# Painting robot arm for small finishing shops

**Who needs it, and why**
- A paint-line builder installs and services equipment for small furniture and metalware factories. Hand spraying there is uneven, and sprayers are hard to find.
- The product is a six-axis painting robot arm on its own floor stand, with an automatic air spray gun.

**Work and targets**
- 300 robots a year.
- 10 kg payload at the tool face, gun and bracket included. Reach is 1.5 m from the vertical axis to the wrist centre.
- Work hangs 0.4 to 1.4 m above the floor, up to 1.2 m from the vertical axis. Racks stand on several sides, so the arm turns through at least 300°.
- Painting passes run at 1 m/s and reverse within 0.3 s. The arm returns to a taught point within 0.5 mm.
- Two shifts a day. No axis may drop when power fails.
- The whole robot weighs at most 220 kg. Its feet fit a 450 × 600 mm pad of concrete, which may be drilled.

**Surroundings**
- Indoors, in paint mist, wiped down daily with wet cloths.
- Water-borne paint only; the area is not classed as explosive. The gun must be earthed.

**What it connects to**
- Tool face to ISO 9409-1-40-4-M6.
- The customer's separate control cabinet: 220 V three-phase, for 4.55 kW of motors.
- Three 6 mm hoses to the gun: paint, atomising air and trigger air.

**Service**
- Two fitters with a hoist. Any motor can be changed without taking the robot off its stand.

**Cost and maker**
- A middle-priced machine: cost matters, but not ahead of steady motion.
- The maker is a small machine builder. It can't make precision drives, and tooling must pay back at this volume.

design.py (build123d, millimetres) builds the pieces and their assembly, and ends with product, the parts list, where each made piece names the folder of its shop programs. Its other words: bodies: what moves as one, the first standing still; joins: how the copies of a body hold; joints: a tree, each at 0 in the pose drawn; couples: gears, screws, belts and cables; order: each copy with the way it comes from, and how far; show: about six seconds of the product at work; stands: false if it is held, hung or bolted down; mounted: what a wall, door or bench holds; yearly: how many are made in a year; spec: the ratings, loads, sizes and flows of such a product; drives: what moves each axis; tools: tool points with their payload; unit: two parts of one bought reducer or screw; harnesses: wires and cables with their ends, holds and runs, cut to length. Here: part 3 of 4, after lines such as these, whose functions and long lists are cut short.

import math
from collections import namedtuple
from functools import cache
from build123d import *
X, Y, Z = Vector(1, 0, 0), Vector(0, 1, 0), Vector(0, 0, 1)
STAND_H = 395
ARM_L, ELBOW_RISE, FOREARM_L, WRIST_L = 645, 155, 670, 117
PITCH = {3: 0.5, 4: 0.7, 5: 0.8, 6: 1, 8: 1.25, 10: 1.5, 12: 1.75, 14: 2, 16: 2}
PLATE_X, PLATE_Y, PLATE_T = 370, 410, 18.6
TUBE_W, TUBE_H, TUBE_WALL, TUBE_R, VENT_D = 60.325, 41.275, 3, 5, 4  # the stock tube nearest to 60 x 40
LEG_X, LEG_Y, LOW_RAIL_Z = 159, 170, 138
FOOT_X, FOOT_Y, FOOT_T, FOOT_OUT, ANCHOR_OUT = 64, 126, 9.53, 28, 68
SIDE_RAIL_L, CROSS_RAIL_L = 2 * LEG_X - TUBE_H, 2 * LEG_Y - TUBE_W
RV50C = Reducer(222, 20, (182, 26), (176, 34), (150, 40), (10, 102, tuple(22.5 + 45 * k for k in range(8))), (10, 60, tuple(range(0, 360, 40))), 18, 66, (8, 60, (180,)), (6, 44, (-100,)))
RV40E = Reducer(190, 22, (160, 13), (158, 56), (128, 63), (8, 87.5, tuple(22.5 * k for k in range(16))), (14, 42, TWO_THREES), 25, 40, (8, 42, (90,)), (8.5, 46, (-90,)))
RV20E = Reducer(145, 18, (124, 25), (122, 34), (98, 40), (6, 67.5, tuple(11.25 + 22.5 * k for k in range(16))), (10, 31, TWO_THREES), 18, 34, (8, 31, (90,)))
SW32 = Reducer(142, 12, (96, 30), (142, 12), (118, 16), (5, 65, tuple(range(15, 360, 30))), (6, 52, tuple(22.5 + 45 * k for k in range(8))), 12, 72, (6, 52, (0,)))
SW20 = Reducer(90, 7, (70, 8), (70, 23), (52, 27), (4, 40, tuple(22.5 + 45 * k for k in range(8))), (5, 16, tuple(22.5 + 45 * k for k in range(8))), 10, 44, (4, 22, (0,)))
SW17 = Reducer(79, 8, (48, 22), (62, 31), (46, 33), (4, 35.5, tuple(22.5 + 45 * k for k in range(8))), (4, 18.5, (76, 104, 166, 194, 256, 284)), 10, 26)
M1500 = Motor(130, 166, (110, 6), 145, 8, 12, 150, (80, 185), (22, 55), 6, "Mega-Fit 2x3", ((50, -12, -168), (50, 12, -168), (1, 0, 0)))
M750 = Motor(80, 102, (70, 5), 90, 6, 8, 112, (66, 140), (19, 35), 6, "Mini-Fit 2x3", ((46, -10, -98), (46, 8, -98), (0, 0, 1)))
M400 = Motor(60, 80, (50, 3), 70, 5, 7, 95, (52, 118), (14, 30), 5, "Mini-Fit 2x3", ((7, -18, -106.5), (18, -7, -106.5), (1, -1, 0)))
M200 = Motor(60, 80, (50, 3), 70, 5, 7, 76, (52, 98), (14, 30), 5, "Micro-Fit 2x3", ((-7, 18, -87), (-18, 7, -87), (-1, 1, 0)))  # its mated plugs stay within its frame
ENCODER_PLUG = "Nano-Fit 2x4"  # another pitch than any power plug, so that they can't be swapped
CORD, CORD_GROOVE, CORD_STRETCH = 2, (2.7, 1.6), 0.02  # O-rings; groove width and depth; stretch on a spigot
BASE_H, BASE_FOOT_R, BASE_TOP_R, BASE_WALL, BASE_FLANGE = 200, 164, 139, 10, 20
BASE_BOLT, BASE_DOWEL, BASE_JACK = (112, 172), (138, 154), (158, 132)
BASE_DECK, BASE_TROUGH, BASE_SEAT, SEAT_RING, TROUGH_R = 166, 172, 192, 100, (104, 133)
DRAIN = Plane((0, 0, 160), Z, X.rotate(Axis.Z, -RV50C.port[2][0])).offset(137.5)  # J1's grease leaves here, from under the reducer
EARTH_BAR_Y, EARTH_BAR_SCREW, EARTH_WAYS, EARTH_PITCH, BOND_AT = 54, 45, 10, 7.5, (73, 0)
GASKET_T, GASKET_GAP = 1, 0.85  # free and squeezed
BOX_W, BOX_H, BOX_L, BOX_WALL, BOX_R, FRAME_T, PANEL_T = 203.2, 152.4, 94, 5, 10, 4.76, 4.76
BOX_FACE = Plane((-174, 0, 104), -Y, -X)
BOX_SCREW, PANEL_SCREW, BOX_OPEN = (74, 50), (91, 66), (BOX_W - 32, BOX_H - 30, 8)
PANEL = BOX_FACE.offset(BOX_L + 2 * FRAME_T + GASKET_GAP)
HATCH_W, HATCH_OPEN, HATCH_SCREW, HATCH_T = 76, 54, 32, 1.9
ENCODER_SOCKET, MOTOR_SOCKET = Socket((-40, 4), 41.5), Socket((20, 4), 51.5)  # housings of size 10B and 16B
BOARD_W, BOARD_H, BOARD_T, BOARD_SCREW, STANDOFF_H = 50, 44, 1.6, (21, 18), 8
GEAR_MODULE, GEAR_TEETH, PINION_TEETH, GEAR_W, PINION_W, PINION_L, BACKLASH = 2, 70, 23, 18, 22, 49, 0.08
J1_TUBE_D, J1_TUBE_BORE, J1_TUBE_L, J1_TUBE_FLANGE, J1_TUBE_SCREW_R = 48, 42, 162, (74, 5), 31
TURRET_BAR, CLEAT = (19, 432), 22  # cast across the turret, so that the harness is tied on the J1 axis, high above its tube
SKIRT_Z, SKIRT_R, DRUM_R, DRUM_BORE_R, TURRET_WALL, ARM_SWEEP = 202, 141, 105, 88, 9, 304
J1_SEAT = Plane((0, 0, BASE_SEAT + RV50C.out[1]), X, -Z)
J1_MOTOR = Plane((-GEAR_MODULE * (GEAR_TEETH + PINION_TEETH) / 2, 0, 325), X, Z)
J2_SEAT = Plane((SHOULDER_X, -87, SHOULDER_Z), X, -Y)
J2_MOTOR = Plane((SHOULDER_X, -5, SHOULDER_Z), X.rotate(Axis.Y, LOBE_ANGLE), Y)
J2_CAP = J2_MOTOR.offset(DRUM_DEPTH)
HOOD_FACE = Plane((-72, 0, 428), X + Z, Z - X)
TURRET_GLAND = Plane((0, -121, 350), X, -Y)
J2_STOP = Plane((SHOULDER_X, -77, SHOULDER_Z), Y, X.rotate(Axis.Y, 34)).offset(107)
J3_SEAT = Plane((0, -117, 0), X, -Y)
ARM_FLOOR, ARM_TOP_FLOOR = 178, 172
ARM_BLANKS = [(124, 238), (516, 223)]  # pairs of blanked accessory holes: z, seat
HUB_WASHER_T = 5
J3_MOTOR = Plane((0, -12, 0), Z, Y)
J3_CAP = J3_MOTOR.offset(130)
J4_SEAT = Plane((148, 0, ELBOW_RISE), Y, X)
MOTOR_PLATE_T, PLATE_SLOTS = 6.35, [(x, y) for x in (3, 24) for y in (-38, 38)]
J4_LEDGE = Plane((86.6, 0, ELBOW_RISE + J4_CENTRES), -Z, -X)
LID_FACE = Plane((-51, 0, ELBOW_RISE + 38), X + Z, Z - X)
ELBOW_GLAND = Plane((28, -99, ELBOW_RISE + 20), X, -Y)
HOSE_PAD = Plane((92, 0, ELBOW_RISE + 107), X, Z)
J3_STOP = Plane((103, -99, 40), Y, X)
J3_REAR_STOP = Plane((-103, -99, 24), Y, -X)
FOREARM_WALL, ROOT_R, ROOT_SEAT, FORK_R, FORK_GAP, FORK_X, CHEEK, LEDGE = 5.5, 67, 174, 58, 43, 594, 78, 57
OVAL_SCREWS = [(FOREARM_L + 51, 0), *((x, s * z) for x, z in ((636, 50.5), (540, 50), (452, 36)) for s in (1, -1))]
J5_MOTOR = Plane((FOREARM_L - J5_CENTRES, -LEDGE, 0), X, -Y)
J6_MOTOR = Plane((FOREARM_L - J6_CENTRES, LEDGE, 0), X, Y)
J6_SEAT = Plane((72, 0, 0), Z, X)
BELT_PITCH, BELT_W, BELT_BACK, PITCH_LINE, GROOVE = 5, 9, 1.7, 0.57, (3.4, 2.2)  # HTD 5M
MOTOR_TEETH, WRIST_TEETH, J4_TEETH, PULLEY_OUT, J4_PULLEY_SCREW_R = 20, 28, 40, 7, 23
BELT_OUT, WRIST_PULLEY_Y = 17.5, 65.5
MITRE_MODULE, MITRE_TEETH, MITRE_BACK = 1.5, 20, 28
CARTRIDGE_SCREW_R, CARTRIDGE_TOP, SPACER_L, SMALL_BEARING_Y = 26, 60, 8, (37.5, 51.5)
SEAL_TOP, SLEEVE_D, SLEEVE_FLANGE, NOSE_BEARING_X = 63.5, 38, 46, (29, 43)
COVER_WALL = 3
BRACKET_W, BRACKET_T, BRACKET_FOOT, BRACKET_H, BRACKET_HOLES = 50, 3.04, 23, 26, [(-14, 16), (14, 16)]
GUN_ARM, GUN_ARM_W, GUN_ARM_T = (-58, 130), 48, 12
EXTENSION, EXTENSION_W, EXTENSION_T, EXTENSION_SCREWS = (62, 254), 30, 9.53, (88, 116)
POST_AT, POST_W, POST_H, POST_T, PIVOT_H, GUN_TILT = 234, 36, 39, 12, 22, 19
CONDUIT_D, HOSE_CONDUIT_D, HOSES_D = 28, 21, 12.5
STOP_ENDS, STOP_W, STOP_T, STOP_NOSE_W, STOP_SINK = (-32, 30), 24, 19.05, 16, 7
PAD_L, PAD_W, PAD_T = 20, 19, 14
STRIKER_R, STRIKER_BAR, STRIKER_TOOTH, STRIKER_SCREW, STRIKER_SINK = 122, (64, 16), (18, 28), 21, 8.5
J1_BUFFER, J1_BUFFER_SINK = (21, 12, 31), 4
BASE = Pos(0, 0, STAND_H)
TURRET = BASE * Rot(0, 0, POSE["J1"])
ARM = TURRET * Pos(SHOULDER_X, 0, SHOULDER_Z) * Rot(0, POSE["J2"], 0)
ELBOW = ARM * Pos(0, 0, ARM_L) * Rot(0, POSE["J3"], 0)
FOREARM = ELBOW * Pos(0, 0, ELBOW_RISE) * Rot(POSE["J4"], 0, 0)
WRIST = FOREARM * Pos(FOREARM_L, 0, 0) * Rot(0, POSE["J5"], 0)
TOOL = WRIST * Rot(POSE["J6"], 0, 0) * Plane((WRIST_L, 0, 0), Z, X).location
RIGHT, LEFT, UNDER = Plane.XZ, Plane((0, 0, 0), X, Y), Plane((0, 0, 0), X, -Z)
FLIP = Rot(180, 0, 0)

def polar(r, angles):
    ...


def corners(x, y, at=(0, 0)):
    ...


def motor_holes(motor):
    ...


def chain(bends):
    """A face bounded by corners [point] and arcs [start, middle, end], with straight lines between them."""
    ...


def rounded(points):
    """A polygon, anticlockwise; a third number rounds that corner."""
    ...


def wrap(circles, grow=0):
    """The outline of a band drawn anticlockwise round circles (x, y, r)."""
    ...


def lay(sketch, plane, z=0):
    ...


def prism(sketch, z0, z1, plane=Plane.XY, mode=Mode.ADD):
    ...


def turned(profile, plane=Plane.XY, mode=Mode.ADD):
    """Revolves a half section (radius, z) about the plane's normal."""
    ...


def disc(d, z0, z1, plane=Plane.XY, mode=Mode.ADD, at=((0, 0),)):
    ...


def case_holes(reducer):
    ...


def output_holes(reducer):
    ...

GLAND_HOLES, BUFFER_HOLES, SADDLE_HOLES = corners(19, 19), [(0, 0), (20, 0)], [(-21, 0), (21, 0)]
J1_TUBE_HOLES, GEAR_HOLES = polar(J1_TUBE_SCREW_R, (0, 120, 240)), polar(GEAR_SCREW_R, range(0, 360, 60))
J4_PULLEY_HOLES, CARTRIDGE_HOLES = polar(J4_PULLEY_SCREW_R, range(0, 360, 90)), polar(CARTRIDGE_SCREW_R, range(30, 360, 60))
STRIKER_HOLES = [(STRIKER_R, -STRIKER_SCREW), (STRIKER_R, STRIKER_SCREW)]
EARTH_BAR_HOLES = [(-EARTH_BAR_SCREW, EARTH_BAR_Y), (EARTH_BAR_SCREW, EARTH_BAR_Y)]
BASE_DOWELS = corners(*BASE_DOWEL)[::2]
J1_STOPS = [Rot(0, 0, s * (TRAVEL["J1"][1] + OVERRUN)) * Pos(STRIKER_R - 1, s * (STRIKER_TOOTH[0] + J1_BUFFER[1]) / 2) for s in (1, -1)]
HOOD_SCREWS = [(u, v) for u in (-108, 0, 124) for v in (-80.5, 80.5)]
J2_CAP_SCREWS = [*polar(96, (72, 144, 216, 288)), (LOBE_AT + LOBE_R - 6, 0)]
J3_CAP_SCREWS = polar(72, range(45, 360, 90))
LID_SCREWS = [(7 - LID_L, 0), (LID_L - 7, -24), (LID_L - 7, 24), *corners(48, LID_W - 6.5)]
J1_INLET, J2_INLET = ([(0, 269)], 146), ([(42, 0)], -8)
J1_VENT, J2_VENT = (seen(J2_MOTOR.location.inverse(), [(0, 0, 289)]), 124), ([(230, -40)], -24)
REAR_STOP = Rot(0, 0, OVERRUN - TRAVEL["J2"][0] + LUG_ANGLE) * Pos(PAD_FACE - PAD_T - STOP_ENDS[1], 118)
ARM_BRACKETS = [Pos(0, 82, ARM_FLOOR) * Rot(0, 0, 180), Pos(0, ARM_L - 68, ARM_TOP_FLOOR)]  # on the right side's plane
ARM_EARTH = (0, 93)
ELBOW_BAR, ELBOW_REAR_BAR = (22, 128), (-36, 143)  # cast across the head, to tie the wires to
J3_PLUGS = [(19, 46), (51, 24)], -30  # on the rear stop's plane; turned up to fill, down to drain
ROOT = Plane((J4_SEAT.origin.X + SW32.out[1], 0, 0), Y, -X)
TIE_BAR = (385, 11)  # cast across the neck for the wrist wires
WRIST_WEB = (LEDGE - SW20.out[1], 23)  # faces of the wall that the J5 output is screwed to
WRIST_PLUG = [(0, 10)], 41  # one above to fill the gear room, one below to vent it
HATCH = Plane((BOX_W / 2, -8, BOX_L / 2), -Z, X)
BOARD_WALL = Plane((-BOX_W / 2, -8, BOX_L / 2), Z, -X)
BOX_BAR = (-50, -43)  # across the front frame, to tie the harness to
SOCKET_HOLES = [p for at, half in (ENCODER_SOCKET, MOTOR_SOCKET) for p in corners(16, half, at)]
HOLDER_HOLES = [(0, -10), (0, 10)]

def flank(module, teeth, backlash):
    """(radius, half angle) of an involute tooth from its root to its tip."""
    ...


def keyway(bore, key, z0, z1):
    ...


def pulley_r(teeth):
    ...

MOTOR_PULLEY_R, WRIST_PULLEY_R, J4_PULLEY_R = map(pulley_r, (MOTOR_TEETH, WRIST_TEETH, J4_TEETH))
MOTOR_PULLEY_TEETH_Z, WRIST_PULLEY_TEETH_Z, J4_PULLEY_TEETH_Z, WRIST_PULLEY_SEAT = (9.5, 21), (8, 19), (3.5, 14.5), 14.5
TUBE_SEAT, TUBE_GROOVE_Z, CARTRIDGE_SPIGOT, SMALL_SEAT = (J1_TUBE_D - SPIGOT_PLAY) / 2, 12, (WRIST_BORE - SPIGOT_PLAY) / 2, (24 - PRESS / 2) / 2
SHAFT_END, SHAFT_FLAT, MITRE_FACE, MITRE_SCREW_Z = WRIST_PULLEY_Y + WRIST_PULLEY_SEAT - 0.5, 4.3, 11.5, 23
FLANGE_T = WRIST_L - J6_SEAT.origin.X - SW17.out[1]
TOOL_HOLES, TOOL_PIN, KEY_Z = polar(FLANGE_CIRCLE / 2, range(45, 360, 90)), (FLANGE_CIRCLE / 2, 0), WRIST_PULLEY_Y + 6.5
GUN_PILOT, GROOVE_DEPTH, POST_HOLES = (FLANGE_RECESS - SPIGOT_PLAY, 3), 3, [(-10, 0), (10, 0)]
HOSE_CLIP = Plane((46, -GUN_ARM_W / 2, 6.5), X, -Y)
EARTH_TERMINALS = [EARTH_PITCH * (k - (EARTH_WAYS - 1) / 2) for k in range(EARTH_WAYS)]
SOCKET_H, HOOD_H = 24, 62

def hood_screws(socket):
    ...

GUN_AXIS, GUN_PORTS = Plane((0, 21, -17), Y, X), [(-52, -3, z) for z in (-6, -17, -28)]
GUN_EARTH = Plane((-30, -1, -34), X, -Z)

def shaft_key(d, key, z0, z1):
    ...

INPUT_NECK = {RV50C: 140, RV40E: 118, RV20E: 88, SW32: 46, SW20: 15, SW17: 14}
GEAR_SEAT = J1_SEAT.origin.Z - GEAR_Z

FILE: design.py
INPUT_SCREW_Z = 20


@cache
def input_gear(reducer, motor, reach):
    """Stands on the motor's flange; reach is from there to the reducer's seat."""
    (d, end), r = motor.shaft, motor.shaft[0] / 2 + 6
    tip = reach + reducer.out[1] - reducer.thread - 4
    with BuildPart() as gear:
        turned([(d / 2 + 0.5, PULLEY_OUT), (r, PULLEY_OUT), (r, end + 8), (10, end + 14), (10, tip - 12), (reducer.bore / 2 - 1, tip - 12), (reducer.bore / 2 - 1, tip),
                (0, tip), (0, end + 2), (d / 2, end + 2), (d / 2, PULLEY_OUT + 0.5)])
        keyway(d, motor.key, PULLEY_OUT, end)
        disc(6, 0, r, Plane((0, 0, INPUT_SCREW_Z), X, Y), Mode.SUBTRACT)
    return gear.part


def wave_generator(reducer):
    back, r, neck = reducer.rear[1], reducer.bore / 2 - 0.1, INPUT_NECK[reducer] / 2
    floor = reducer.out[1] - reducer.thread - 1.1
    return [(neck, 4.05 - back), (r, 4.05 - back), (r, 14 - back), (neck, 14 - back), (neck, floor)]


J4_INPUT_END = -39


@cache
def j4_input():
    with BuildPart() as shaft:
        turned([(18, J4_INPUT_END), (26.98, J4_INPUT_END), (26.98, -30.5), (23, -30.5), *wave_generator(SW32), (18, 2.9)])
        disc(3, J4_INPUT_END, -29, mode=Mode.SUBTRACT, at=J4_PULLEY_HOLES)
    return shaft.part


@cache
def j5_input():
    end, shoulder = LEDGE - SHAFT_END, LEDGE - WRIST_PULLEY_Y
    with BuildPart() as shaft:
        turned([(0, end), (5.5, end), (5.99, end + 0.5), (5.99, shoulder), (7.5, shoulder), *wave_generator(SW20), (0, 15.9)])
        shaft_key(12, 4, end + 1.5, shoulder - 0.5)
        disc(4, end, end + 10, mode=Mode.SUBTRACT)
    return shaft.part


@cache
def j6_input():
    end, shoulder, collar = (x - J6_SEAT.origin.X for x in (MITRE_FACE, MITRE_BACK, NOSE_BEARING_X[1] + 6))
    with BuildPart() as shaft:
        turned([(0, end), (4.5, end), (4.99, end + 0.5), (4.99, shoulder + 0.3), (6, shoulder + 0.3), (6, collar), (7, collar), *wave_generator(SW17), (0, 21.9)])
        prism(rounded(corners(1, 4, (SHAFT_FLAT + 1, 0))), end, shoulder - 1, mode=Mode.SUBTRACT)
    return shaft.part


@cache
def mitre_gear():
    pitch = MITRE_MODULE * MITRE_TEETH / 2
    root, side = flank(MITRE_MODULE, MITRE_TEETH * math.sqrt(2), 0.15)
    points = [Vector(r * math.cos(a), r * math.sin(a)) for r, a in (side[0], side[2], side[4])]
    below = [Vector(p.X, -p.Y) for p in points]
    tooth = chain([[Vector(root - 1, below[0].Y)], below, points[::-1], [Vector(root - 1, points[0].Y)]])
    heel = lay(tooth, Plane((0, 0, 2 * pitch), X - Z, X + Z))
    one = Solid.make_loft([heel.outer_wire(), heel.outer_wire().transform_geometry(Matrix([[0.75, 0, 0, 0], [0, 0.75, 0, 0], [0, 0, 0.75, 0]]))])
    with BuildPart() as gear:
        turned([(5, MITRE_FACE + 0.5), (10, MITRE_FACE + 0.5), (13.7, 16.4), (12, 18.1), (12, MITRE_BACK), (5.5, MITRE_BACK), (5, MITRE_BACK - 0.5)])
        with PolarLocations(0, MITRE_TEETH):
            add(one)
        disc(4, 0, 12, Plane((0, 0, MITRE_SCREW_Z), Y, X), Mode.SUBTRACT)
    return gear.part


@cache
def belt(teeth, centres):
    wheels = [(0, 0, MOTOR_PULLEY_R), (centres, 0, pulley_r(teeth))]
    with BuildPart() as loop:  # its teeth are left off
        extrude(wrap(wheels, BELT_BACK), BELT_W)
        extrude(wrap(wheels), BELT_W, mode=Mode.SUBTRACT)
    return loop.part


# ================================================================ where each copy stands, and on which body
def on(body, frame, points=((0, 0),), z=0, turn=Location()):
    return [(body, frame * Pos(x, y, z) * turn) for x, y in points]


BOX = BASE * BOX_FACE.offset(FRAME_T).location
BACK = BASE * PANEL.offset(PANEL_T).location
BOARD = BOX * BOARD_WALL.offset(-BOX_WALL).location * FLIP
R1, R2, R3, R4 = TURRET * J1_SEAT.location, TURRET * J2_SEAT.location, ELBOW * J3_SEAT.location, ELBOW * J4_SEAT.location
R5, R6 = FOREARM * Pos(FOREARM_L, 0, 0) * LEFT.offset(-LEDGE).location, WRIST * J6_SEAT.location
OUT1, OUT2, OUT3 = BASE * J1_SEAT.location, ARM * RIGHT.offset(-J2_SEAT.origin.Y).location, ARM * Pos(0, 0, ARM_L) * J3_SEAT.location

OUT4, OUT5, OUT6 = FOREARM * Pos(0, 0, -ELBOW_RISE) * J4_SEAT.location, WRIST * LEFT.offset(-LEDGE).location, TOOL * Pos(0, 0, -FLANGE_T - SW17.out[1])
M1, M2, M3 = TURRET * J1_MOTOR.location * FLIP, TURRET * J2_MOTOR.location * FLIP, ELBOW * J3_MOTOR.location * FLIP
M4, M5, M6 = ELBOW * J4_LEDGE.offset(MOTOR_PLATE_T).location * FLIP, FOREARM * J5_MOTOR.location, FOREARM * J6_MOTOR.location
CROSS, NOSE = WRIST * LEFT.location, WRIST * Plane((0, 0, 0), Z, X).location * Rot(0, 0, 180 / MITRE_TEETH)
BAR = TOOL * Pos(0, 0, GROOVE_DEPTH - EXTENSION_T)
POST = BAR * Plane((POST_AT, -POST_T / 2, 0), X, Y).location
GUN = POST * Pos(0, PIVOT_H) * Rot(0, 0, -GUN_TILT)
RADIAL, HALF_TOOTH = Rot(0, 90, 0), Rot(0, 0, 180 / GEAR_TEETH)
LEGS = corners(LEG_X, LEG_Y)
RAIL_LEVELS = (LOW_RAIL_Z, STAND_H - PLATE_T - TUBE_H / 2)
BELT_MOTORS = (("elbow", "J4 rotor", M4), ("forearm", "J5 rotor", M5), ("forearm", "J6 rotor", M6))
BRACKETS = [("lower arm", ARM * RIGHT.location * place) for place in ARM_BRACKETS]
STOP_BLOCKS = [("turret", TURRET * J2_STOP.location), ("elbow", ELBOW * J3_REAR_STOP.location), ("elbow", ELBOW * J3_STOP.location), ("turret", R2 * REAR_STOP)]
NOSE_PAD = Pos(STOP_ENDS[0] + PAD_L / 2, STOP_NOSE_W / 2)
PAD_SEATS = [NOSE_PAD, NOSE_PAD, FLIP * NOSE_PAD, Pos(STOP_ENDS[1], 0) * Rot(0, 0, -90)]
EARTHS = on("lower arm", ARM * RIGHT.location, [ARM_EARTH], ARM_FLOOR)
EARTH_BAR = BASE * BOX_FACE.location * Pos(0, EARTH_BAR_Y)
BONDS = on("base", BOX, [BOND_AT]) + on("base", BACK, [BOND_AT], -PANEL_T, FLIP) + on("flange", GUN * GUN_EARTH.location)
LID = BOX * HATCH.offset(GASKET_GAP).location
PLATE_SEATS = on("elbow", M4, PLATE_SLOTS, 0, FLIP) + on("forearm", M5, PLATE_SLOTS, MOTOR_PLATE_T) + on("forearm", M6, PLATE_SLOTS, MOTOR_PLATE_T)
FITTINGS = [("turret", TURRET * TURRET_GLAND.location), ("elbow", ELBOW * ELBOW_GLAND.location)]
CHEEKS = [("forearm", FOREARM * side.offset(CHEEK).location) for side in (RIGHT, LEFT)]
PULLEYS = [("J5 input", R5 * FLIP * Pos(0, 0, WRIST_PULLEY_Y - LEDGE)), ("J6 cross shaft", CROSS * Pos(0, 0, WRIST_PULLEY_Y))]
MITRES = [("J6 cross shaft", CROSS), ("J6 input", NOSE)]
SMALL_BEARINGS = [(body, frame * Pos(0, 0, z)) for (body, frame), seats in zip(MITRES, (SMALL_BEARING_Y, NOSE_BEARING_X)) for z in seats]


def on_each(places, points=((0, 0),), z=0, turn=Location()):
    return [copy for body, frame in places for copy in on(body, frame, points, z, turn)]


def pinned(body, frame, reducer):
    return on(body, frame, polar(*reducer.pin[1:]), reducer.out[1] + reducer.pin[0], FLIP)


PLACES = {
    "Leg": [("base", Pos(x, y, FOOT_T) * Rot(0, 0, 180 * (x > 0))) for x, y in LEGS],
    "Side rail": [("base", Pos(-SIDE_RAIL_L / 2, y, z) * RADIAL) for z in RAIL_LEVELS for y in (-LEG_Y, LEG_Y)],
    "Cross rail": [("base", Plane((x, -CROSS_RAIL_L / 2, z), -Z, Y).location) for z in RAIL_LEVELS for x in (-LEG_X, LEG_X)],
    "Foot": [("base", Pos(x, y) * Rot(0, 0, 180 * (y < 0))) for x, y in LEGS],
    "Stand plate": on("base", BASE, z=-PLATE_T),
    "Anchor": on("base", Location(), corners(LEG_X, LEG_Y + ANCHOR_OUT)),
    "Anchor washer": on("base", Location(), corners(LEG_X, LEG_Y + ANCHOR_OUT), FOOT_T),
    "Anchor nut": on("base", Location(), corners(LEG_X, LEG_Y + ANCHOR_OUT), FOOT_T + 2.5),
    "Base": on("base", BASE),
    "Base dowel": on("base", BASE, BASE_DOWELS, -12),
    "Base washer": on("base", BASE, corners(*BASE_BOLT), BASE_FLANGE),
    "Base bolt": on("base", BASE, corners(*BASE_BOLT), BASE_FLANGE + 3),
    "Connector box": on("base", BOX),
    "Box front frame": on("base", BOX, z=-FRAME_T),
    "Box rear frame": on("base", BOX, z=BOX_L),
    "Box screw": on("base", BOX, corners(*BOX_SCREW)),
    "Earth bar": on("base", EARTH_BAR),
    "Earth bar screw": on("base", BASE * BOX_FACE.location, EARTH_BAR_HOLES, 9),
    "Earth washer": EARTHS + BONDS,
    "Earth screw": on_each(EARTHS, z=2),
    "Bonding screw": on_each(BONDS, z=2),
    "Plate gasket": on("base", BOX, z=BOX_L + FRAME_T),
    "Connector plate": on("base", BACK, z=-PANEL_T),
    "Connector plate screw": on("base", BACK, corners(*PANEL_SCREW)),
    "Motor socket": on("base", BACK, [MOTOR_SOCKET.at]),
    "Encoder socket": on("base", BACK, [ENCODER_SOCKET.at]),
    "Socket screw": on("base", BACK, SOCKET_HOLES, 4),
    "Cable plug": on("base", BACK, [ENCODER_SOCKET.at], SOCKET_H),
    "Motor cable plug": on("base", BACK, [MOTOR_SOCKET.at], SOCKET_H),
    "Cable plug screw": [copy for size in (ENCODER_SOCKET, MOTOR_SOCKET) for copy in on("base", BACK * Pos(*size.at), hood_screws(size), SOCKET_H + 16)],
    "Hatch gasket": on("base", BOX * HATCH.location),
    "Battery cover": on("base", LID),
    "Battery cover screw": on("base", LID, corners(HATCH_SCREW, HATCH_SCREW), HATCH_T),
    "Encoder battery": on("base", LID * FLIP),
    "Battery screw": on("base", LID, HOLDER_HOLES, HATCH_T),
    "Standoff": on("base", BOARD, corners(*BOARD_SCREW)),
    "Battery board": on("base", BOARD, z=STANDOFF_H),
    "Board screw": on("base", BOARD, corners(*BOARD_SCREW), STANDOFF_H + BOARD_T),
    "Cable bracket": BRACKETS,
    "Bracket screw": on_each(BRACKETS, BRACKET_HOLES, BRACKET_T),
    "Stop buffer": [("base", BASE * place * Pos(0, 0, BASE_TROUGH - J1_BUFFER_SINK)) for place in J1_STOPS],
    "Stop block": STOP_BLOCKS,
    "Buffer pad": [(body, frame * Pos(0, 0, STOP_T / 2) * seat) for (body, frame), seat in zip(STOP_BLOCKS, PAD_SEATS)],
    "Stop block screw": on_each(STOP_BLOCKS, BUFFER_HOLES, STOP_T - STOP_SINK),
    "Drain plug": on("base", BASE * DRAIN.location),
    "Output dowel": pinned("base", OUT1, RV50C) + pinned("lower arm", OUT2, RV40E) + pinned("lower arm", OUT3, RV20E),
    "Forearm dowel": pinned("forearm", OUT4, SW32),
    "Wrist dowel": pinned("wrist", OUT5, SW20),
    "Centre pin": on("wrist", OUT5, z=SW20.out[1] - 7),
    "Cable tube": on("base", BASE, z=BASE_DECK),
    "Tube liner": on("base", BASE, z=BASE_DECK + J1_TUBE_L) + on("base", BASE, z=BASE_DECK - J1_TUBE_FLANGE[1], turn=FLIP),
    "Cable tube O-ring": on("base", BASE, z=BASE_DECK + TUBE_GROOVE_Z),
    "Cable tube screw": on("base", BASE * UNDER.location, J1_TUBE_HOLES, J1_TUBE_FLANGE[1] - BASE_DECK),
    "J1 reducer case": on("turret", R1),
    "J1 reducer output": on("base", OUT1),
    "J1 reducer input": on("J1 input", R1 * HALF_TOOTH),
    "J1 reducer O-ring": on("turret", R1, z=-6),
    "J1 output O-ring": on("base", BASE, z=BASE_SEAT - CORD_GROOVE[1] + CORD / 2),
    "J1 case screw": on("turret", R1, case_holes(RV50C), RV50C.flange),
    "J1 output screw": on("base", BASE * UNDER.location, output_holes(RV50C), -BASE_DECK),
    "Striker": on("turret", TURRET * Plane((STRIKER_R - STOP_T / 2, 0, SKIRT_Z), -Y, X).location),
    "Striker screw, thread lock": on("turret", R1, STRIKER_HOLES, J1_SEAT.origin.Z - SKIRT_Z - STRIKER_SINK),
    "Centre gear": on("J1 input", R1 * HALF_TOOTH, z=GEAR_SEAT, turn=FLIP),
    "Centre gear screw, thread lock": on("J1 input", R1 * HALF_TOOTH, GEAR_HOLES, GEAR_SEAT - GEAR_W, FLIP),
    "Bearing 6812 inner ring": on("J1 input", R1, z=-76) + on("wrist", CROSS, z=LEDGE - 10),
    "Bearing 6812 outer ring": on("turret", R1, z=-76) + on("forearm", CROSS, z=LEDGE - 10),
    "Lip seal": on("turret", R1, z=-80, turn=FLIP),
    "Turret": on("turret", TURRET),
    "Main motor": on("turret", M1) + on("turret", M2),
    "Main motor rotor": on("J1 rotor", M1) + on("J2 rotor", M2),
    "Main motor O-ring": on_each([("turret", M1), ("turret", M2)], z=CORD_GROOVE[1] - CORD / 2),
    "Main motor screw": on_each([("turret", M1), ("turret", M2)], motor_holes(M1500), -M1500.flange, FLIP),
    "Pinion": on("J1 rotor", M1, z=PULLEY_OUT + PINION_L, turn=FLIP),
    "Pinion washer": on("J1 rotor", M1, z=PULLEY_OUT + PINION_L),
    "Pinion screw, thread lock": on("J1 rotor", M1, z=PULLEY_OUT + PINION_L + 3),
    "Motor hood": on("turret", TURRET * HOOD_FACE.location),
    "Hood screw": on("turret", TURRET * HOOD_FACE.location, HOOD_SCREWS, COVER_WALL),
    "Shoulder cap": on("turret", TURRET * J2_CAP.location),
    "Shoulder cap screw": on("turret", TURRET * J2_CAP.location, J2_CAP_SCREWS, COVER_WALL),
    "Grease plug": (on("turret", TURRET * Plane.YZ.location, *J1_INLET) + on("turret", TURRET * J2_MOTOR.location, *J1_VENT)
                    + on("turret", TURRET * J2_STOP.location, *J2_INLET) + on("turret", TURRET * HOOD_FACE.location, *J2_VENT)
                    + on("elbow", ELBOW * J3_REAR_STOP.location, *J3_PLUGS) + on("wrist", WRIST, *WRIST_PLUG) + on("wrist", WRIST * Rot(0, 180, 0), *WRIST_PLUG)
                    + on("lower arm", ARM * RIGHT.location, polar(*RV40E.port[1:]), ARM_FLOOR)),
    "Conduit fitting": FITTINGS,
    "Fitting screw": on_each(FITTINGS, GLAND_HOLES, 4),
    "J2 reducer case": on("turret", R2),
    "J2 reducer output": on("lower arm", OUT2),
    "J2 input gear": on("J2 rotor", M2),
    "J2 reducer O-ring": on("turret", R2, z=-6),
    "J2 case screw": on("turret", R2, case_holes(RV40E), RV40E.flange),
    "J2 output washer": on("lower arm", OUT2, output_holes(RV40E), ARM_FLOOR + J2_SEAT.origin.Y),
    "J2 output screw": on("lower arm", OUT2, output_holes(RV40E), ARM_FLOOR + J2_SEAT.origin.Y + HUB_WASHER_T),
    "Input gear set screw, thread lock": [(body, frame * Plane((0, motor.shaft[0] / 2 + 5.99, INPUT_SCREW_Z), X, Y).location) for body, frame, motor in (("J2 rotor", M2, M1500), ("J3 rotor", M3, M750))],
    "Lower arm": on("lower arm", ARM),
    "Blanking screw": [copy for z, seat in ARM_BLANKS for copy in on("lower arm", ARM * RIGHT.location, [(-24, z), (24, z)], seat)],
    "J3 reducer case": on("elbow", R3),
    "J3 reducer output": on("lower arm", OUT3),
    "J3 input gear": on("J3 rotor", M3),
    "J3 reducer O-ring": on("elbow", R3, z=-6),
    "J3 case screw": on("elbow", R3, case_holes(RV20E), RV20E.flange),
    "J3 output washer": on("lower arm", OUT3, output_holes(RV20E), ARM_TOP_FLOOR + J3_SEAT.origin.Y),
    "J3 output screw": on("lower arm", OUT3, output_holes(RV20E), ARM_TOP_FLOOR + J3_SEAT.origin.Y + HUB_WASHER_T),
    "Elbow housing": on("elbow", ELBOW),
    "J3 motor": on("elbow", M3),
    "J3 motor rotor": on("J3 rotor", M3),
    "J3 motor O-ring": on("elbow", M3, z=CORD_GROOVE[1] - CORD / 2),
    "J3 motor screw": on("elbow", M3, motor_holes(M750), -M750.flange, FLIP),
    "Elbow cap": on("elbow", ELBOW * J3_CAP.location),
    "Elbow cap screw": on("elbow", ELBOW * J3_CAP.location, J3_CAP_SCREWS, COVER_WALL),
    "Elbow cover": on("elbow", ELBOW * LID_FACE.location),
    "Elbow cover screw": on("elbow", ELBOW * LID_FACE.location, LID_SCREWS, COVER_WALL),
    "Hose saddle": on("elbow", ELBOW * HOSE_PAD.location),
    "Saddle screw": on("elbow", ELBOW * HOSE_PAD.location, SADDLE_HOLES, 2),
    "J4 reducer case": on("elbow", R4),
    "J4 reducer output": on("forearm", OUT4),
    "J4 wave generator": on("J4 input", R4),
    "J4 case screw": on("elbow", R4, case_holes(SW32), 6.5),
    "J4 output screw": on("forearm", OUT4, output_holes(SW32), ROOT_SEAT - J4_SEAT.origin.X),
    "Roll pulley": on("J4 input", R4, z=J4_INPUT_END + 2, turn=FLIP),
    "Roll pulley screw, thread lock": on("J4 input", R4, J4_PULLEY_HOLES, J4_INPUT_END - 12.5, FLIP),
    "Guide tube": on("forearm", FOREARM * ROOT.location, z=-3),
    "J4 motor": on("elbow", M4),
    "J4 motor rotor": on("J4 rotor", M4),
    "Wrist motor": on("forearm", M5) + on("forearm", M6),
    "Wrist motor rotor": on("J5 rotor", M5) + on("J6 rotor", M6),
    "Motor plate": [(body, frame) for body, _, frame in BELT_MOTORS],
    "Small motor screw": on_each([(body, frame) for body, _, frame in BELT_MOTORS], motor_holes(M200), -M200.flange, FLIP),
    "Motor plate washer": PLATE_SEATS,
    "Motor plate screw": on_each(PLATE_SEATS, z=0.8),
    "Motor pulley": on_each([m[1:] for m in BELT_MOTORS], z=PULLEY_OUT),
    "Pulley set screw, thread lock": on_each([m[1:] for m in BELT_MOTORS], [(14, 0)], PULLEY_OUT + 4, RADIAL),
    "J4 belt": on("elbow", M4, z=BELT_OUT),
    "J5 belt": on("forearm", M5, z=BELT_OUT),
    "J6 belt": on("forearm", M6, z=BELT_OUT),
    "Forearm": on("forearm", FOREARM),
    "Wrist cover": CHEEKS,
    "Wrist cover screw": on_each(CHEEKS, OVAL_SCREWS, COVER_WALL),
    "J5 reducer case": on("forearm", R5),
    "J5 reducer output": on("wrist", OUT5),
    "J5 wave generator": on("J5 input", R5),
    "J5 case screw": on("forearm", R5, case_holes(SW20), -SW20.flange, FLIP),
    "J5 output screw": on("wrist", CROSS, output_holes(SW20), -WRIST_WEB[1]),
    "Wrist pulley": PULLEYS,
    "Pulley washer": on_each(PULLEYS, z=WRIST_PULLEY_SEAT),
    "Pulley screw, thread lock": on_each(PULLEYS, z=WRIST_PULLEY_SEAT + 2),
    "Wrist body": on("wrist", WRIST),
    "Bevel cartridge": on("wrist", CROSS),
    "Cartridge screw": on("wrist", CROSS, CARTRIDGE_HOLES, CARTRIDGE_TOP),
    "Bevel shaft": on("J6 cross shaft", CROSS),
    "Shaft key": on("J6 cross shaft", CROSS * Plane((3.5, 0, KEY_Z), Z, X).location),
    "Bevel shaft seal": on("wrist", CROSS, z=SEAL_TOP - 5),
    "Bearing sleeve": on("wrist", NOSE),
    "Gear shim": on("J6 input", NOSE, z=MITRE_BACK),
    "Spacer": on_each(SMALL_BEARINGS[:3], z=6),
    "Bearing 6901 inner ring": SMALL_BEARINGS,
    "Bearing 6901 outer ring": [("wrist", place) for _, place in SMALL_BEARINGS],
    "Mitre gear": MITRES,
    "Mitre set screw, thread lock": on_each(MITRES, [(SHAFT_FLAT + 6, 0)], MITRE_SCREW_Z, RADIAL),
    "J6 reducer case": on("wrist", R6),
    "J6 reducer output": on("flange", OUT6),
    "J6 wave generator": on("J6 input", NOSE, z=J6_SEAT.origin.X),
    "J6 case screw": on("wrist", R6, case_holes(SW17), SW17.flange),
    "J6 output screw": on("flange", TOOL, output_holes(SW17), -4.5),
    "Tool flange": on("flange", TOOL),
    "Flange pin": on("flange", TOOL, [TOOL_PIN], -6.5),
    "Gun arm": on("flange", TOOL),
    "Gun arm screw": on("flange", TOOL, TOOL_HOLES, GUN_ARM_T),
    "Hose clip": on("flange", TOOL * HOSE_CLIP.location),
    "Hose clip screw": on("flange", TOOL * HOSE_CLIP.location, SADDLE_HOLES, 2),
    "Gun extension": on("flange", BAR),
    "Extension washer": on("flange", BAR, [(x, 0) for x in EXTENSION_SCREWS], 0, FLIP),
    "Extension screw": on("flange", BAR, [(x, 0) for x in EXTENSION_SCREWS], -1.6, FLIP),
    "Gun post": on("flange", POST),
    "Post screw": on("flange", BAR * Pos(POST_AT, 0), POST_HOLES, EXTENSION_T),
    "Spray gun": on("flange", GUN),
    "Gun washer": on("flange", GUN, z=POST_T),
    "Gun screw": on("flange", GUN, z=POST_T + 2),
}


def places(name):
    return [place for _, place in PLACES[name]]


def each(name, body=None):
    return [f"{name}-{k}" for k, (carrier, _) in enumerate(PLACES[name], 1) if body in (None, carrier)]


# ================================================================ order of assembly
def point(frame, x=0, y=0, z=0):
    return [round(v, 3) for v in (frame * Pos(x, y, z)).position]


def way(frame, x=0, y=0, z=1):
    return [round(v, 7) for v in ((frame * Pos(x, y, z)).position - frame.position).normalized()]


def put(what, frame, travel):
    """A step: copies, or all copies of a piece, come from the frame's +z side (from its -z side if travel is negative)."""
    copies = [c for item in ([what] if isinstance(what, str) else what) for c in (each(item) if item in PLACES else [item])]
    return {"put": copies, "from": way(frame, z=math.copysign(1, travel)), "travel": abs(travel)}


def fit(name, first=1, last=None, travel=40):
    """Copies that come straight along their own axis, as screws do."""
    return put(each(name)[first - 1:last], places(name)[first - 1], travel)


def from_aside(name, first, last, lift, centre):
    """Screws that are brought in from the side, toward centre, and then go down their holes."""
    steps = []
    for copy, place in list(zip(each(name), places(name)))[first - 1:last]:
        axis, out = Vector(way(place)), place.position - centre.position
        steps.append({"put": [copy], "path": [[round(v, 4) for v in move] for move in (axis * lift, (out - axis * out.dot(axis)).normalized() * 60)]})
    return steps


def group(name, frame, travel, *steps):
    return [{"group": name, "steps": list(steps)}, put("@" + name, frame, travel)]


def cycloidal(k, frame, travel, ring_travel):
    """The dowel is pressed in on the bench, with the back of the output on a ring anvil; then the reducer is mounted."""
    return [*group(f"J{k} reducer", frame, travel, {"put": [f"J{k} reducer case-1", f"J{k} reducer output-1"]}, fit("Output dowel", k, k, -20),
                   put(f"J{k} reducer O-ring", frame, ring_travel)), fit(f"J{k} case screw")]


def belt_drive(k, motor, rotor, travel):
    frame = BELT_MOTORS[k][2]
    return [*group(f"J{k + 4} drive", frame, travel, {"put": [motor, rotor]}, put(f"Motor plate-{k + 1}", frame, 40), fit("Small motor screw", 4 * k + 1, 4 * k + 4, 130),
                   put(f"Motor pulley-{k + 1}", frame, 30), fit("Pulley set screw, thread lock", k + 1, k + 1, 10)),
            fit("Motor plate washer", 4 * k + 1, 4 * k + 4, 16), fit("Motor plate screw", 4 * k + 1, 4 * k + 4, 16)]


def bracket(k):
    return [fit("Cable bracket", k, k, 90), fit("Bracket screw", 2 * k - 1, 2 * k, 90)]


def stop_block(k):
    return [*group(f"stop {k}", places("Stop block")[k - 1], 25, {"put": [f"Stop block-{k}"]}, put(f"Buffer pad-{k}", places("Buffer pad")[k - 1] * Rot(-90, 0, 0), 10)),
            fit("Stop block screw", 2 * k - 1, 2 * k, 35)]


def bond(k):
    return [fit("Earth washer", k + 1, k + 1, 110), fit("Bonding screw", k, k, 110)]


def small_bearing(k, frame, travel):
    return put([f"Bearing 6901 inner ring-{k}", f"Bearing 6901 outer ring-{k}"], frame, travel)


# A "threaded" belt is endless: it is slipped over its pulleys and tensioned by sliding the motor plate in its slots
ORDER = [
    {"put": ["Stand plate-1"]}, put("Leg", BASE, -50),
    *(put(each(rail)[k:k + 2], BASE, -400) for k in (2, 0) for rail in ("Side rail", "Cross rail")), put("Foot", BASE, -30),
    put("Anchor", BASE, 60), fit("Anchor washer"), fit("Anchor nut"), fit("Base dowel", 2, 2),
    *group("base and turret", BASE, 100,
           {"put": ["Turret-1"]}, put("Lip seal", R1, 140),
           *group("centre shaft", R1, 140, {"put": ["J1 reducer input-1"]}, fit("Centre gear", travel=50), fit("Centre gear screw, thread lock"),
                  put(["Bearing 6812 inner ring-1", "Bearing 6812 outer ring-1"], R1, -20)),
           *cycloidal(1, R1, 140, -90), put("Striker", R1, 30), fit("Striker screw, thread lock"),
           *group("base casting", R1, 60, {"put": ["Base-1"]}, fit("Stop buffer"), fit("J1 output O-ring"), fit("Drain plug")), fit("J1 output screw", travel=50),
           *group("cable tube", R1, 340, {"put": ["Cable tube-1"]}, put("Cable tube O-ring", BASE, 160), fit("Tube liner", 1, 1, 90), fit("Tube liner", 2, 2, 90)), fit("Cable tube screw")),
    fit("Base dowel", 1, 1), fit("Base washer"), fit("Base bolt"),
    *group("connector box", BOX, 40, {"put": ["Connector box-1"]}, put("Box front frame", BOX, -20), put("Box rear frame", BOX, 20),
           fit("Standoff", travel=12), fit("Battery board", travel=12), fit("Board screw", travel=12)),
    fit("Box screw"), fit("Earth bar", travel=120), fit("Earth bar screw", travel=120), *bond(1),
    *group("J1 drive", M1, -260, {"put": ["Main motor-1", "Main motor rotor-1"]}, put("Main motor O-ring-1", M1, 60), put("Pinion", M1, 60), fit("Pinion washer"), fit("Pinion screw, thread lock")),
    fit("Main motor screw", 1, 4),
    *cycloidal(2, R2, 40, -20),
    *group("J2 drive", M2, -260, {"put": ["Main motor-2", "Main motor rotor-2"]}, put("Main motor O-ring-2", M2, 60), put("J2 input gear", M2, 60), fit("Input gear set screw, thread lock", 1, 1)),
    fit("Main motor screw", 5, 8), *stop_block(4), *stop_block(1), fit("Conduit fitting", 1, 1), fit("Fitting screw", 1, 4),
    put("Lower arm", R2, 90), fit("J2 output washer", travel=70), fit("J2 output screw", travel=70), *bracket(1),
    *group("elbow", R3, -70,
           {"put": ["Elbow housing-1"]},
           *cycloidal(3, R3, 40, -30),
           *group("J3 drive", M3, -270, {"put": ["J3 motor-1", "J3 motor rotor-1"]}, put("J3 motor O-ring", M3, 40), put("J3 input gear", M3, 40), fit("Input gear set screw, thread lock", 2, 2)),
           fit("J3 motor screw"),
           *group("J4 reducer", R4, 70, {"put": ["J4 reducer case-1", "J4 reducer output-1", "J4 wave generator-1"]}, fit("Roll pulley"), fit("Roll pulley screw, thread lock")),
           fit("J4 case screw"), *belt_drive(0, "J4 motor-1", "J4 motor rotor-1", -200), {"put": ["J4 belt-1"], "in_place": "threaded"},
           *stop_block(2), *stop_block(3), fit("Conduit fitting", 2, 2), fit("Fitting screw", 5, 8)),
    fit("J3 output washer"), fit("J3 output screw"), *bracket(2), fit("Earth washer", 1, 1, 110), fit("Earth screw", travel=110),
    put("Guide tube", R4, 90), fit("Forearm dowel", travel=-20), put("Forearm", R4, 30), *from_aside("J4 output screw", 1, 8, 21, R4),
    *group("wrist body", FOREARM * RADIAL, 130, {"put": ["Wrist body-1"]}, put("Centre pin", R5, -30)),
    *group("J5 reducer", R5, -60, {"put": ["J5 reducer case-1", "J5 reducer output-1", "J5 wave generator-1"]}, fit("Wrist dowel", travel=-20)),
    fit("J5 case screw"), fit("J5 output screw", travel=120),
    *group("J6 reducer", R6, 80, {"put": ["J6 reducer case-1", "J6 reducer output-1", "J6 wave generator-1"]},
           *group("bearing sleeve", R6, -50, {"put": ["Bearing sleeve-1"]}, small_bearing(4, R6, 20), put("Spacer-3", R6, -30), small_bearing(3, R6, -20)),
           put("Gear shim", R6, -30), put("Mitre gear-2", R6, -30), fit("Mitre set screw, thread lock", 2, 2, 12)),
    fit("J6 case screw"),
    *group("bevel cartridge", CROSS, 90,
           {"put": ["Bevel cartridge-1"]}, put(["Bearing 6812 inner ring-2", "Bearing 6812 outer ring-2"], CROSS, -30),
           small_bearing(1, CROSS, -20), put("Bevel shaft", CROSS, -60), put("Spacer-1", CROSS, 50),
           small_bearing(2, CROSS, 40), put("Spacer-2", CROSS, 30), fit("Bevel shaft seal"), fit("Shaft key", travel=10),
           put("Mitre gear-1", CROSS, -30), fit("Mitre set screw, thread lock", 1, 1, 12)),
    fit("Cartridge screw"),
    *(fit(name, k, k) for k in (1, 2) for name in ("Wrist pulley", "Pulley washer", "Pulley screw, thread lock")),
    *belt_drive(1, "Wrist motor-1", "Wrist motor rotor-1", 130), {"put": ["J5 belt-1"], "in_place": "threaded"},
    *belt_drive(2, "Wrist motor-2", "Wrist motor rotor-2", 130), {"put": ["J6 belt-1"], "in_place": "threaded"},
    fit("Tool flange"), fit("J6 output screw"), *(fit("Grease plug", k, k, 50 if k == 9 else 25) for k in range(1, 10)),
    fit("Plate gasket"), fit("Hatch gasket"),
    *group("connector plate", BOX, 40, {"put": ["Connector plate-1"]}, put(["Motor socket", "Encoder socket"], BOX, 20), fit("Socket screw"), *bond(2)), fit("Connector plate screw"),
    *group("battery", BOX * HATCH.location, 40, {"put": ["Battery cover-1"]}, fit("Encoder battery"), fit("Battery screw")), fit("Battery cover screw"),
    put("Motor hood", TURRET, 220), fit("Hood screw"), fit("Shoulder cap", travel=90), fit("Shoulder cap screw"), fit("Elbow cap"), fit("Elbow cap screw"),
    fit("Elbow cover", travel=60), fit("Elbow cover screw"), fit("Wrist cover", 1, 1), fit("Wrist cover screw", 1, 7), fit("Wrist cover", 2, 2), fit("Wrist cover screw", 8, 14),
    fit("Blanking screw"), fit("Flange pin"),
    *group("gun", TOOL, 15, {"put": ["Gun arm-1"]}, put("Gun extension", BAR, -20), fit("Extension washer"), fit("Extension screw"), put("Gun post", BAR, -20), fit("Post screw"),
           put("Spray gun", GUN, -40), fit("Gun washer"), fit("Gun screw"), *bond(3)),
    fit("Gun arm screw"), fit("Hose clip"), fit("Hose clip screw"), fit("Hose saddle"), fit("Saddle screw"), fit("Cable plug"), fit("Motor cable plug"), fit("Cable plug screw"),
]

# ================================================================ wiring inside
# The controller stands in a cabinet of its own, with the breakers and fuses; its stop button opens the drives' contactor and lets the brakes fall.
#   220 V three-phase  one servo drive an axis, through the motor socket: J1, J2 6 A; J3 3.5 A; J4 2.6 A; J5, J6 1.6 A.
#                      At the joints' peak torque: J1 17.4 A, J2 13.3 A (plugs 20 A); J3 7.2 A, J4 8 A (9 A); J5 3.6 A, J6 3.4 A (5 A)
#   24 V, 3 A          one brake output an axis, through the motor socket
#   5 V, 0.6 A         the drives' encoder ports, with one RS-485 pair an axis, through the encoder socket
#   3.6 V, 0.2 mA      the backup pack, through the battery board to each encoder
#   earth              the motor socket's leading contact, to the earth bar; from there one wire to each motor and housing
Drive = namedtuple("Drive", "copy frame motor wire amps brake_wire brake")
DRIVES = [Drive("Main motor-1", M1, M1500, "AWG16", 6, "AWG16 PTFE", 0.8), Drive("Main motor-2", M2, M1500, "AWG16", 6, "AWG16 PTFE", 0.8),
          Drive("J3 motor-1", M3, M750, "AWG18", 3.5, "AWG24 flex", 0.5), Drive("J4 motor-1", M4, M400, "AWG20", 2.6, "AWG24 flex", 0.3),
          Drive("Wrist motor-1", M5, M200, "AWG22", 1.6, "AWG24 flex", 0.3), Drive("Wrist motor-2", M6, M200, "AWG22", 1.6, "AWG24 flex", 0.3)]
# The motor socket's contacts: 1 to 9 (40 A) and 10 to 18 (10 A) are the phases, 19 to 30 the brakes.
MOTOR_CONTACTS = [(x, y) for y in (-26, -11, 4, 18, 22, 26) for x in (-9, 0, 9)] + [(x, y) for y in (-20, -5, 10) for x in (-12, -4, 4, 12)]
ENCODER_CONTACTS = [(x, y) for y in range(-15, 16, 6) for x in range(-10, 11, 5)]


def end(copy, by, frame, at, out, **more):
    return {"on": copy, "by": by, "at": point(frame, *at), "out": way(frame, *out), **more}


def hold(frame, at, along, **by):
    return {"at": point(frame, *at), "along": way(frame, *along), **by}


def lead(frame, *points):
    return [point(frame, *p) for p in points]


def insert(copy, socket, contacts):
    """The back of a base socket."""
    frame = BACK * Pos(*socket.at, -8)
    return end(copy, "ferrule", frame, (0, 0, 0), (0, 0, -1), pins={str(k): point(frame, *p) for k, p in enumerate(contacts, 1)})  # crimp contacts


def terminals(row):
    frame = EARTH_BAR * Pos(0, -4.5, 4.5)
    return end("Earth bar-1", "ferrule", frame, (row[len(row) // 2], 0, 0), (0, -1, 0), pins={str(k): point(frame, x) for k, x in enumerate(row, 1)})


def ring(copy, seat, out):
    return end(copy, "ring M5", seat[1], (0, 0, 2), out, row=way(seat[1]))


def motor_ends(axes):
    for k in axes:
        drive = DRIVES[k - 1]
        power, encoder, out = drive.motor.sockets
        row = way(drive.frame, *(Vector(encoder) - Vector(power)))
        yield f"m{k}", end(drive.copy, drive.motor.plug, drive.frame, power, out, row=row)
        yield f"e{k}", end(drive.copy, ENCODER_PLUG, drive.frame, encoder, out, row=row)


def wrist_plugs(side, mates):
    """Two plug pairs behind the elbow cover: parted, they let the J4 belt pass and the forearm come off."""
    for name, plug, (x, z) in (("wrist power", "Micro-Fit 2x6", (-68, 85)), ("wrist signal", "Nano-Fit 2x7", (-95, 111))):
        # They lie in the line, tied to stick-on mounts on the housing's wall
        yield name, {"by": plug, "on": "Elbow housing-1", "at": point(ELBOW, x, 0, z), "out": way(ELBOW, 0, side, 0), "row": way(ELBOW, 1, 0, -1), "mates": f"{mates}.{name}"}


def pins(name, before, count):
    return [f"{name}.{before + k}" for k in range(1, count + 1)]


# The pins of an axis's motor (phases, brake, earth), of its battery, and of its encoder (supply, data, screen).
def at_base(k):
    return [*pins("power", 3 * k - 3, 3), *pins("power", 2 * k + 16, 2), f"earths.{k}"], pins("backup", 2 * k - 2, 2), pins("signal", 5 * k - 5, 5)


def at_elbow(k):
    return pins("wrist power", 6 * (k - 5), 6), pins("wrist signal", 7 * (k - 5) + 5, 2), pins("wrist signal", 7 * (k - 5), 5)


def at_motor(k):
    return pins(f"m{k}", 0, 6), pins(f"e{k}", 5, 2), pins(f"e{k}", 0, 5)


def motor_wires(stretches):
    for k, start, stop in stretches:
        drive = DRIVES[k - 1]
        power = [(f"J{k} {net}", f"{drive.wire} flex 600 V {colour}", drive.amps) for net, colour in zip("UVW", ("red", "white", "black"))]
        power += [(f"J{k} BRAKE+", f"{drive.brake_wire} brown", drive.brake), (f"J{k} BRAKE-", f"{drive.brake_wire} blue", drive.brake), ("PE", f"{drive.wire} flex 600 V green-yellow", 0)]
        backup = [(f"BAT{k}", "AWG26 flex orange", 0.001), ("GND", "AWG26 flex grey", 0.001)]
        for group_of_wires in zip((power, backup), start(k), stop(k)):
            for (net, wire, amps), first, last in zip(*group_of_wires):
                yield [net, first, last, wire, amps]

def encoder_cable(k, start, stop):
    """Its screen's drain wire has a contact of its own in each plug, and joins the motor's case to the drive's earth."""
    cores = (("5V", "red", 0.1), ("0V", "black", 0.1), ("SD+", "blue", 0.01), ("SD-", "white", 0.01), ("SCREEN", "shield", 0))
    first, last = ([pin.split(".") for pin in side(k)[2]] for side in (start, stop))
    return {"kind": "2x2x0.14 screened twisted pair robot cable", "from": first[0][0], "to": last[0][0],
            "cores": [[f"J{k} {net}", a[1], b[1], colour, amps] for (net, colour, amps), a, b in zip(cores, first, last)]}


def floor_cable(name, socket, plug, d, contact_amps, amps):
    x, y = socket.at
    return {"name": f"{name} cable",
            "ends": {"plug": end(f"{name} socket-1", "heavy-duty", BACK, (x, y, SOCKET_H + HOOD_H), (0, 0, 1), drawn=plug, amps=contact_amps, keyed=f"housing {2 * socket.half + 10:.0f} long"),
                     "cabinet": {"by": "open", "at": [-820, -330 - x, d / 2], "out": [0.8, 0.6, 0]}},
            "runs": [["plug", 900, [-460, -10 - x, 450], [-500, -70 - x, 260], [-560, -140 - x, 70], [-680, -230 - x, 12], "cabinet"]],
            "cables": [{"kind": f"ready-made screened {name.lower()} cable", "d": d, "from": "plug", "to": "cabinet", "amps": amps}]}


ARM_STRETCHES = [(k, at_base, at_motor if k < 5 else at_elbow) for k in range(1, 7)]
WRIST_STRETCHES = [(k, at_elbow, at_motor) for k in (5, 6)]
HOSES = ("paint", "atomising air", "trigger air")
HARNESSES = [
    {"name": "Arm", "after": "J4 output screw-8",
     "ends": {"power": insert("Motor socket-1", MOTOR_SOCKET, MOTOR_CONTACTS), "signal": insert("Encoder socket-1", ENCODER_SOCKET, ENCODER_CONTACTS),
              "backup": {"board": "Battery board-1", "ref": "J2"}, "earths": terminals(EARTH_TERMINALS[:7]), "arm earth": ring("Earth screw-1", EARTHS[0], (0, 1, 0)),
              **dict(motor_ends(range(1, 5))), **dict(wrist_plugs(-1, "Wrist"))},
     "holds": {"box": hold(BOX, (0, BOX_BAR[1] + 12, -FRAME_T / 2), (0.8, 0, -1), tie="Box front frame-1"),
               "turret": hold(TURRET, (0, 0, TURRET_BAR[1] + CLEAT - 8), (0, 0, 1), tie="Turret-1"),
               "turret bar": hold(TURRET, (TURRET_BAR[0] + 9, 70, TURRET_BAR[1] + 9), (1, 0.7, -1), tie="Turret-1"),
               "lobe": hold(M2, (100, 0, -110), (0, 0, -1), body="turret"),
               "turret outlet": hold(FITTINGS[0][1], (0, 0, 20), (0, 0, 1), by="Conduit fitting-1"),
               "arm foot": hold(ARM, (-13, -214, 92), (0, 1, 1), tie="Cable bracket-1"),
               "arm head": hold(ARM, (11, -208, 567), (0.9, -1, 0.6), tie="Cable bracket-2"),
               "elbow inlet": hold(FITTINGS[1][1], (0, 0, 20), (0, 0, -1), by="Conduit fitting-2"),
               "elbow": hold(ELBOW, (28, -68, 172), (0, 1, -0.2), body="elbow"),
               "bar": hold(ELBOW, (ELBOW_BAR[0] + 11, -24, ELBOW_BAR[1]), (0, 1, -0.8), tie="Elbow housing-1")},
     "runs": [["power", 148, *lead(BOX, (10, -35, 62), (-22, -38, 36)), "box"], ["signal", 150, *lead(BOX, (-55, 8, 48)), "box"],
              ["backup", 110, *lead(BOX, (-45, -25, 40)), "box"], ["earths", 115, *lead(BOX, (-18, 20, 14), (-24, -10, 26)), "box"],
              # The wires lie loose from tie to tie, so that each takes J1's twist by itself; 340 mm of them stand on the axis.
              ["box", 552, *lead(BASE, (-125, -34, 62), (-62, -38, 56), (-10, -12, 92), (0, 0, 165), (0, 0, 330)), "turret"],
              ["turret", 74, "m1"], ["turret", 76, "e1"],
              {"via": ["turret", 128, *lead(TURRET, (-4, 34, 484)), "turret bar", 125, *lead(TURRET, (85, 74, 412)), "lobe"], "cover": "ties"}, ["lobe", 85, "m2"], ["lobe", 85, "e2"],
              {"via": ["turret", 320, *lead(TURRET, (22, -28, 500), (44, -52, 455), (28, -48, 392), (5, -80, 353)), "turret outlet"], "cover": "ties"},
              {"via": ["turret outlet", 450, *lead(TURRET, (22, -215, 335), (95, -255, 362), (135, -270, 470)), "arm foot"], "cover": "conduit 21"},
              {"via": ["arm foot", 510, *lead(ARM, (-14, -180, 170), (-4, -172, 330), (-4, -172, 490)), "arm head"], "cover": "braid"},
              {"via": ["arm head", 440, *lead(ARM, (88, -262, 595)), *lead(ELBOW, (128, -245, 75), (72, -190, 160)), "elbow inlet"], "cover": "conduit 21"},
              ["arm foot", 105, *lead(ARM, (-6, -190, 122), (8, -172, 140)), "arm earth"],
              ["elbow inlet", 52, "elbow"], ["elbow", 66, "bar"],
              *(["bar", 140, plug] for plug in ("m3", "e3")), *(["elbow", 95, plug] for plug in ("m4", "e4")),
              ["elbow", 177, *lead(ELBOW, (-24, -54, 126)), "wrist power"], ["elbow", 186, *lead(ELBOW, (-38, -54, 158)), "wrist signal"]],
     "wires": [*motor_wires(ARM_STRETCHES), ["PE", "earths.7", "arm earth.1", "AWG18 flex green-yellow"]],
     "cables": [encoder_cable(*stretch) for stretch in ARM_STRETCHES]},
    {"name": "Bonding", "after": "J4 output screw-8",
     "ends": {"bar": terminals(EARTH_TERMINALS[7:]), "socket": end("Motor socket-1", "ferrule", BACK * Pos(*MOTOR_SOCKET.at), (0, 37, -8), (0, 0, -1)),
              "box": ring("Bonding screw-1", BONDS[0], (-1, 0, 0)), "plate": ring("Bonding screw-2", BONDS[1], (0, 1, 0))},
     "runs": [["bar", 160, *lead(BOX, (34, 16, 25), (48, 45, 50)), "socket"], ["bar", 70, "box"], ["bar", 200, *lead(BOX, (48, -5, 25), (68, -40, 65)), "plate"]],
     "wires": [["PE", f"bar.{k}", f"{name}.1", "2.5 mm2 flex green-yellow"] for k, name in enumerate(("socket", "plate", "box"), 1)]},
    {"name": "Wrist", "after": "J4 output screw-8",
     "ends": {**dict(wrist_plugs(1, "Arm")), **dict(motor_ends((5, 6)))},
     "holds": {"bar": hold(ELBOW, (ELBOW_REAR_BAR[0] - CLEAT + 8, 0, ELBOW_RISE), (1, 0, 0.2), tie="Elbow housing-1"),
               "neck": hold(FOREARM, (TIE_BAR[0], 0, -1), (1, 0, 0), tie="Forearm-1")},
     "runs": [["wrist power", 165, *lead(ELBOW, (-82, 48, 108), (-92, 22, 145)), "bar"], ["wrist signal", 195, *lead(ELBOW, (-92, 56, 128), (-96, 30, 162)), "bar"],
              ["bar", 438, *lead(FOREARM, (20, 0, 8), (140, 0, 0), (290, 0, -10)), "neck"],  # loose along the J4 axis
              # The tails reach out of the motor windows, where they are plugged in before the motors go in.
              *(["neck", 205, *lead(FOREARM, (425, 3 * y, 12), (455, y, 38)), plug] for plug, y in (("m5", -7), ("e5", 8))), ["neck", 150, "m6"], ["neck", 150, "e6"]],
     "wires": [*motor_wires(WRIST_STRETCHES)],
     "cables": [encoder_cable(*stretch) for stretch in WRIST_STRETCHES]},
    {"name": "Battery", "after": "Connector plate screw-4",
     "ends": {"pack": end("Encoder battery-1", "lead", LID * FLIP, (-15, -16, 8), (0, -1, 0)), "board": {"board": "Battery board-1", "ref": "J1"}},
     "runs": [["pack", 260, *lead(BOX, (70, 50, 50), (-30, 55, 35), (-55, 5, 30)), "board"]],
     "wires": [["CELL", "pack.1", "board.1", "AWG24 red", 0.1], ["GND", "pack.2", "board.2", "AWG24 black", 0.1]]},
    floor_cable("Encoder", ENCODER_SOCKET, "Cable plug-1", 12, 10, 0.6), floor_cable("Motor", MOTOR_SOCKET, "Motor cable plug-1", 18, 40, 6),
    {"name": "Paint line", "after": "Gun arm screw-4",
     # The pot of water-borne paint and the air valves stand on the floor beside the stand; the loop that hangs between pays out as J1 turns.
     # A cable tie that joins it to the power conduit at the turret is left off
     "ends": {"supply": {"by": "open", "at": [-600, -950, 280], "out": [-0.6, 0.8, 0]}, "gun earth": ring("Bonding screw-3", BONDS[2], (-1, 0, 0)),
              **{hose: end("Spray gun-1", "fitting", GUN, port, (-1, 0, 0)) for hose, port in zip(HOSES, GUN_PORTS)}},
     "holds": {"arm foot": hold(ARM, (11.5, -211.5, 89.5), (0.3, 1, 1), tie="Cable bracket-1"),
               "arm head": hold(ARM, (-14.5, -205.5, 569.5), (0.8, -1, 1), tie="Cable bracket-2"),
               "saddle": hold(ELBOW * HOSE_PAD.location, (0, 0, HOSE_CONDUIT_D / 2), (0, 1, 0), by="Hose saddle-1"),
               "mouth": hold(TOOL, (26, -32, 96), (0.45, 0, -1), body="flange"),
               "clip": hold(TOOL * HOSE_CLIP.location, (0, 0, HOSES_D / 2), (0, 1, 0), by="Hose clip-1")},
     "runs": [{"via": ["supply", 2000, [-690, -700, 170], [-560, -450, 150], [-230, -360, 250], [-30, -320, 420], [75, -300, 570],
                       *lead(TURRET, (100, -295, 350), (150, -280, 480)), "arm foot"], "cover": "conduit 15"},
              {"via": ["arm foot", 515, *lead(ARM, (20, -200, 170), (6, -212, 330), (-32, -186, 490)), "arm head"], "cover": "conduit 15"},
              {"via": ["arm head", 550, *lead(ARM, (62, -262, 630)), *lead(FOREARM, (112, -245, -10), (104, -165, 85), (88, -80, 118)), "saddle"], "cover": "conduit 15"},
              {"via": ["saddle", 1440, *lead(FOREARM, (115, 80, 100), (168, 112, 37), (233, 105, -54), (287, 100, -145), (380, 75, -248), (490, 60, -303), (640, 50, -325),
                                             (745, 40, -265)), "mouth"], "cover": "conduit 15"},
              ["mouth", 94, "clip"], *(["clip", 180, hose] for hose in HOSES), ["clip", 200, "gun earth"]],
     "wires": [["PE", "supply.1", "gun earth.1", "AWG16 PTFE green-yellow"]],  # leads the spray's static charge to the pot's earth
     "cables": [{"kind": "white PU hose 6x4", "d": 6, "from": "supply", "to": hose} for hose in HOSES]},
]


# ================================================================ pieces
RED, BLACK, STAND_BLACK = "#b5123c paint", "#2b2c30 paint", "#15181a paint"
COVER = "#25262a plastic"


def made(name, material, finish):
    return {name: {"folder": name.lower().replace(" ", "_"), "material": material, "finish": finish}}


def bought(what, material, finish, grams, threads=None):
    return {"bought": what, "material": material, "finish": finish, "grams": grams} | ({"threads": threads} if threads else {})


def tapped(d, points, z0, z1, male=False):
    return [{"male": male, "d": d, "pitch": PITCH[d], "from": [x, y, z0], "to": [x, y, z1]} for x, y in points]


def cross_tapped(d, start, end):
    return [{"male": False, "d": d, "pitch": PITCH[d], "from": start, "to": end}]


def servo(name, motor, what, grams):
    end = tapped(6, [(0, 0)], motor.shaft[1], motor.shaft[1] - 18) if motor is M1500 else None
    what = f"AC servo motor 220 V {what}, 17-bit absolute encoder, shaft seal"
    return {name: bought(what, "steel", "black paint", 0.75 * grams), name + " rotor": bought(what, "steel", "steel", 0.25 * grams, end)}


def reducer_unit(axis, reducer, what, grams, third, threads=None):
    holes = tapped(reducer.bolts[0], output_holes(reducer), reducer.out[1], reducer.out[1] - reducer.thread)
    return {f"{axis} reducer case": bought(what, "steel", "blackened steel", grams[0]), f"{axis} reducer output": bought(what, "steel", "steel", grams[1], holes),
            f"{axis} {third}": bought(what, "steel", "steel", grams[2], threads)}


def cord(seat, stretch=0):
    return {"bought": f"ORING {seat / (1 + stretch):.0f}x{CORD}", "material": "rubber NBR"}


def input_screw(motor):
    return cross_tapped(6, [0, motor.shaft[0] / 2 + 6, INPUT_SCREW_Z], [0, motor.shaft[0] / 2 - 0.5, INPUT_SCREW_Z])
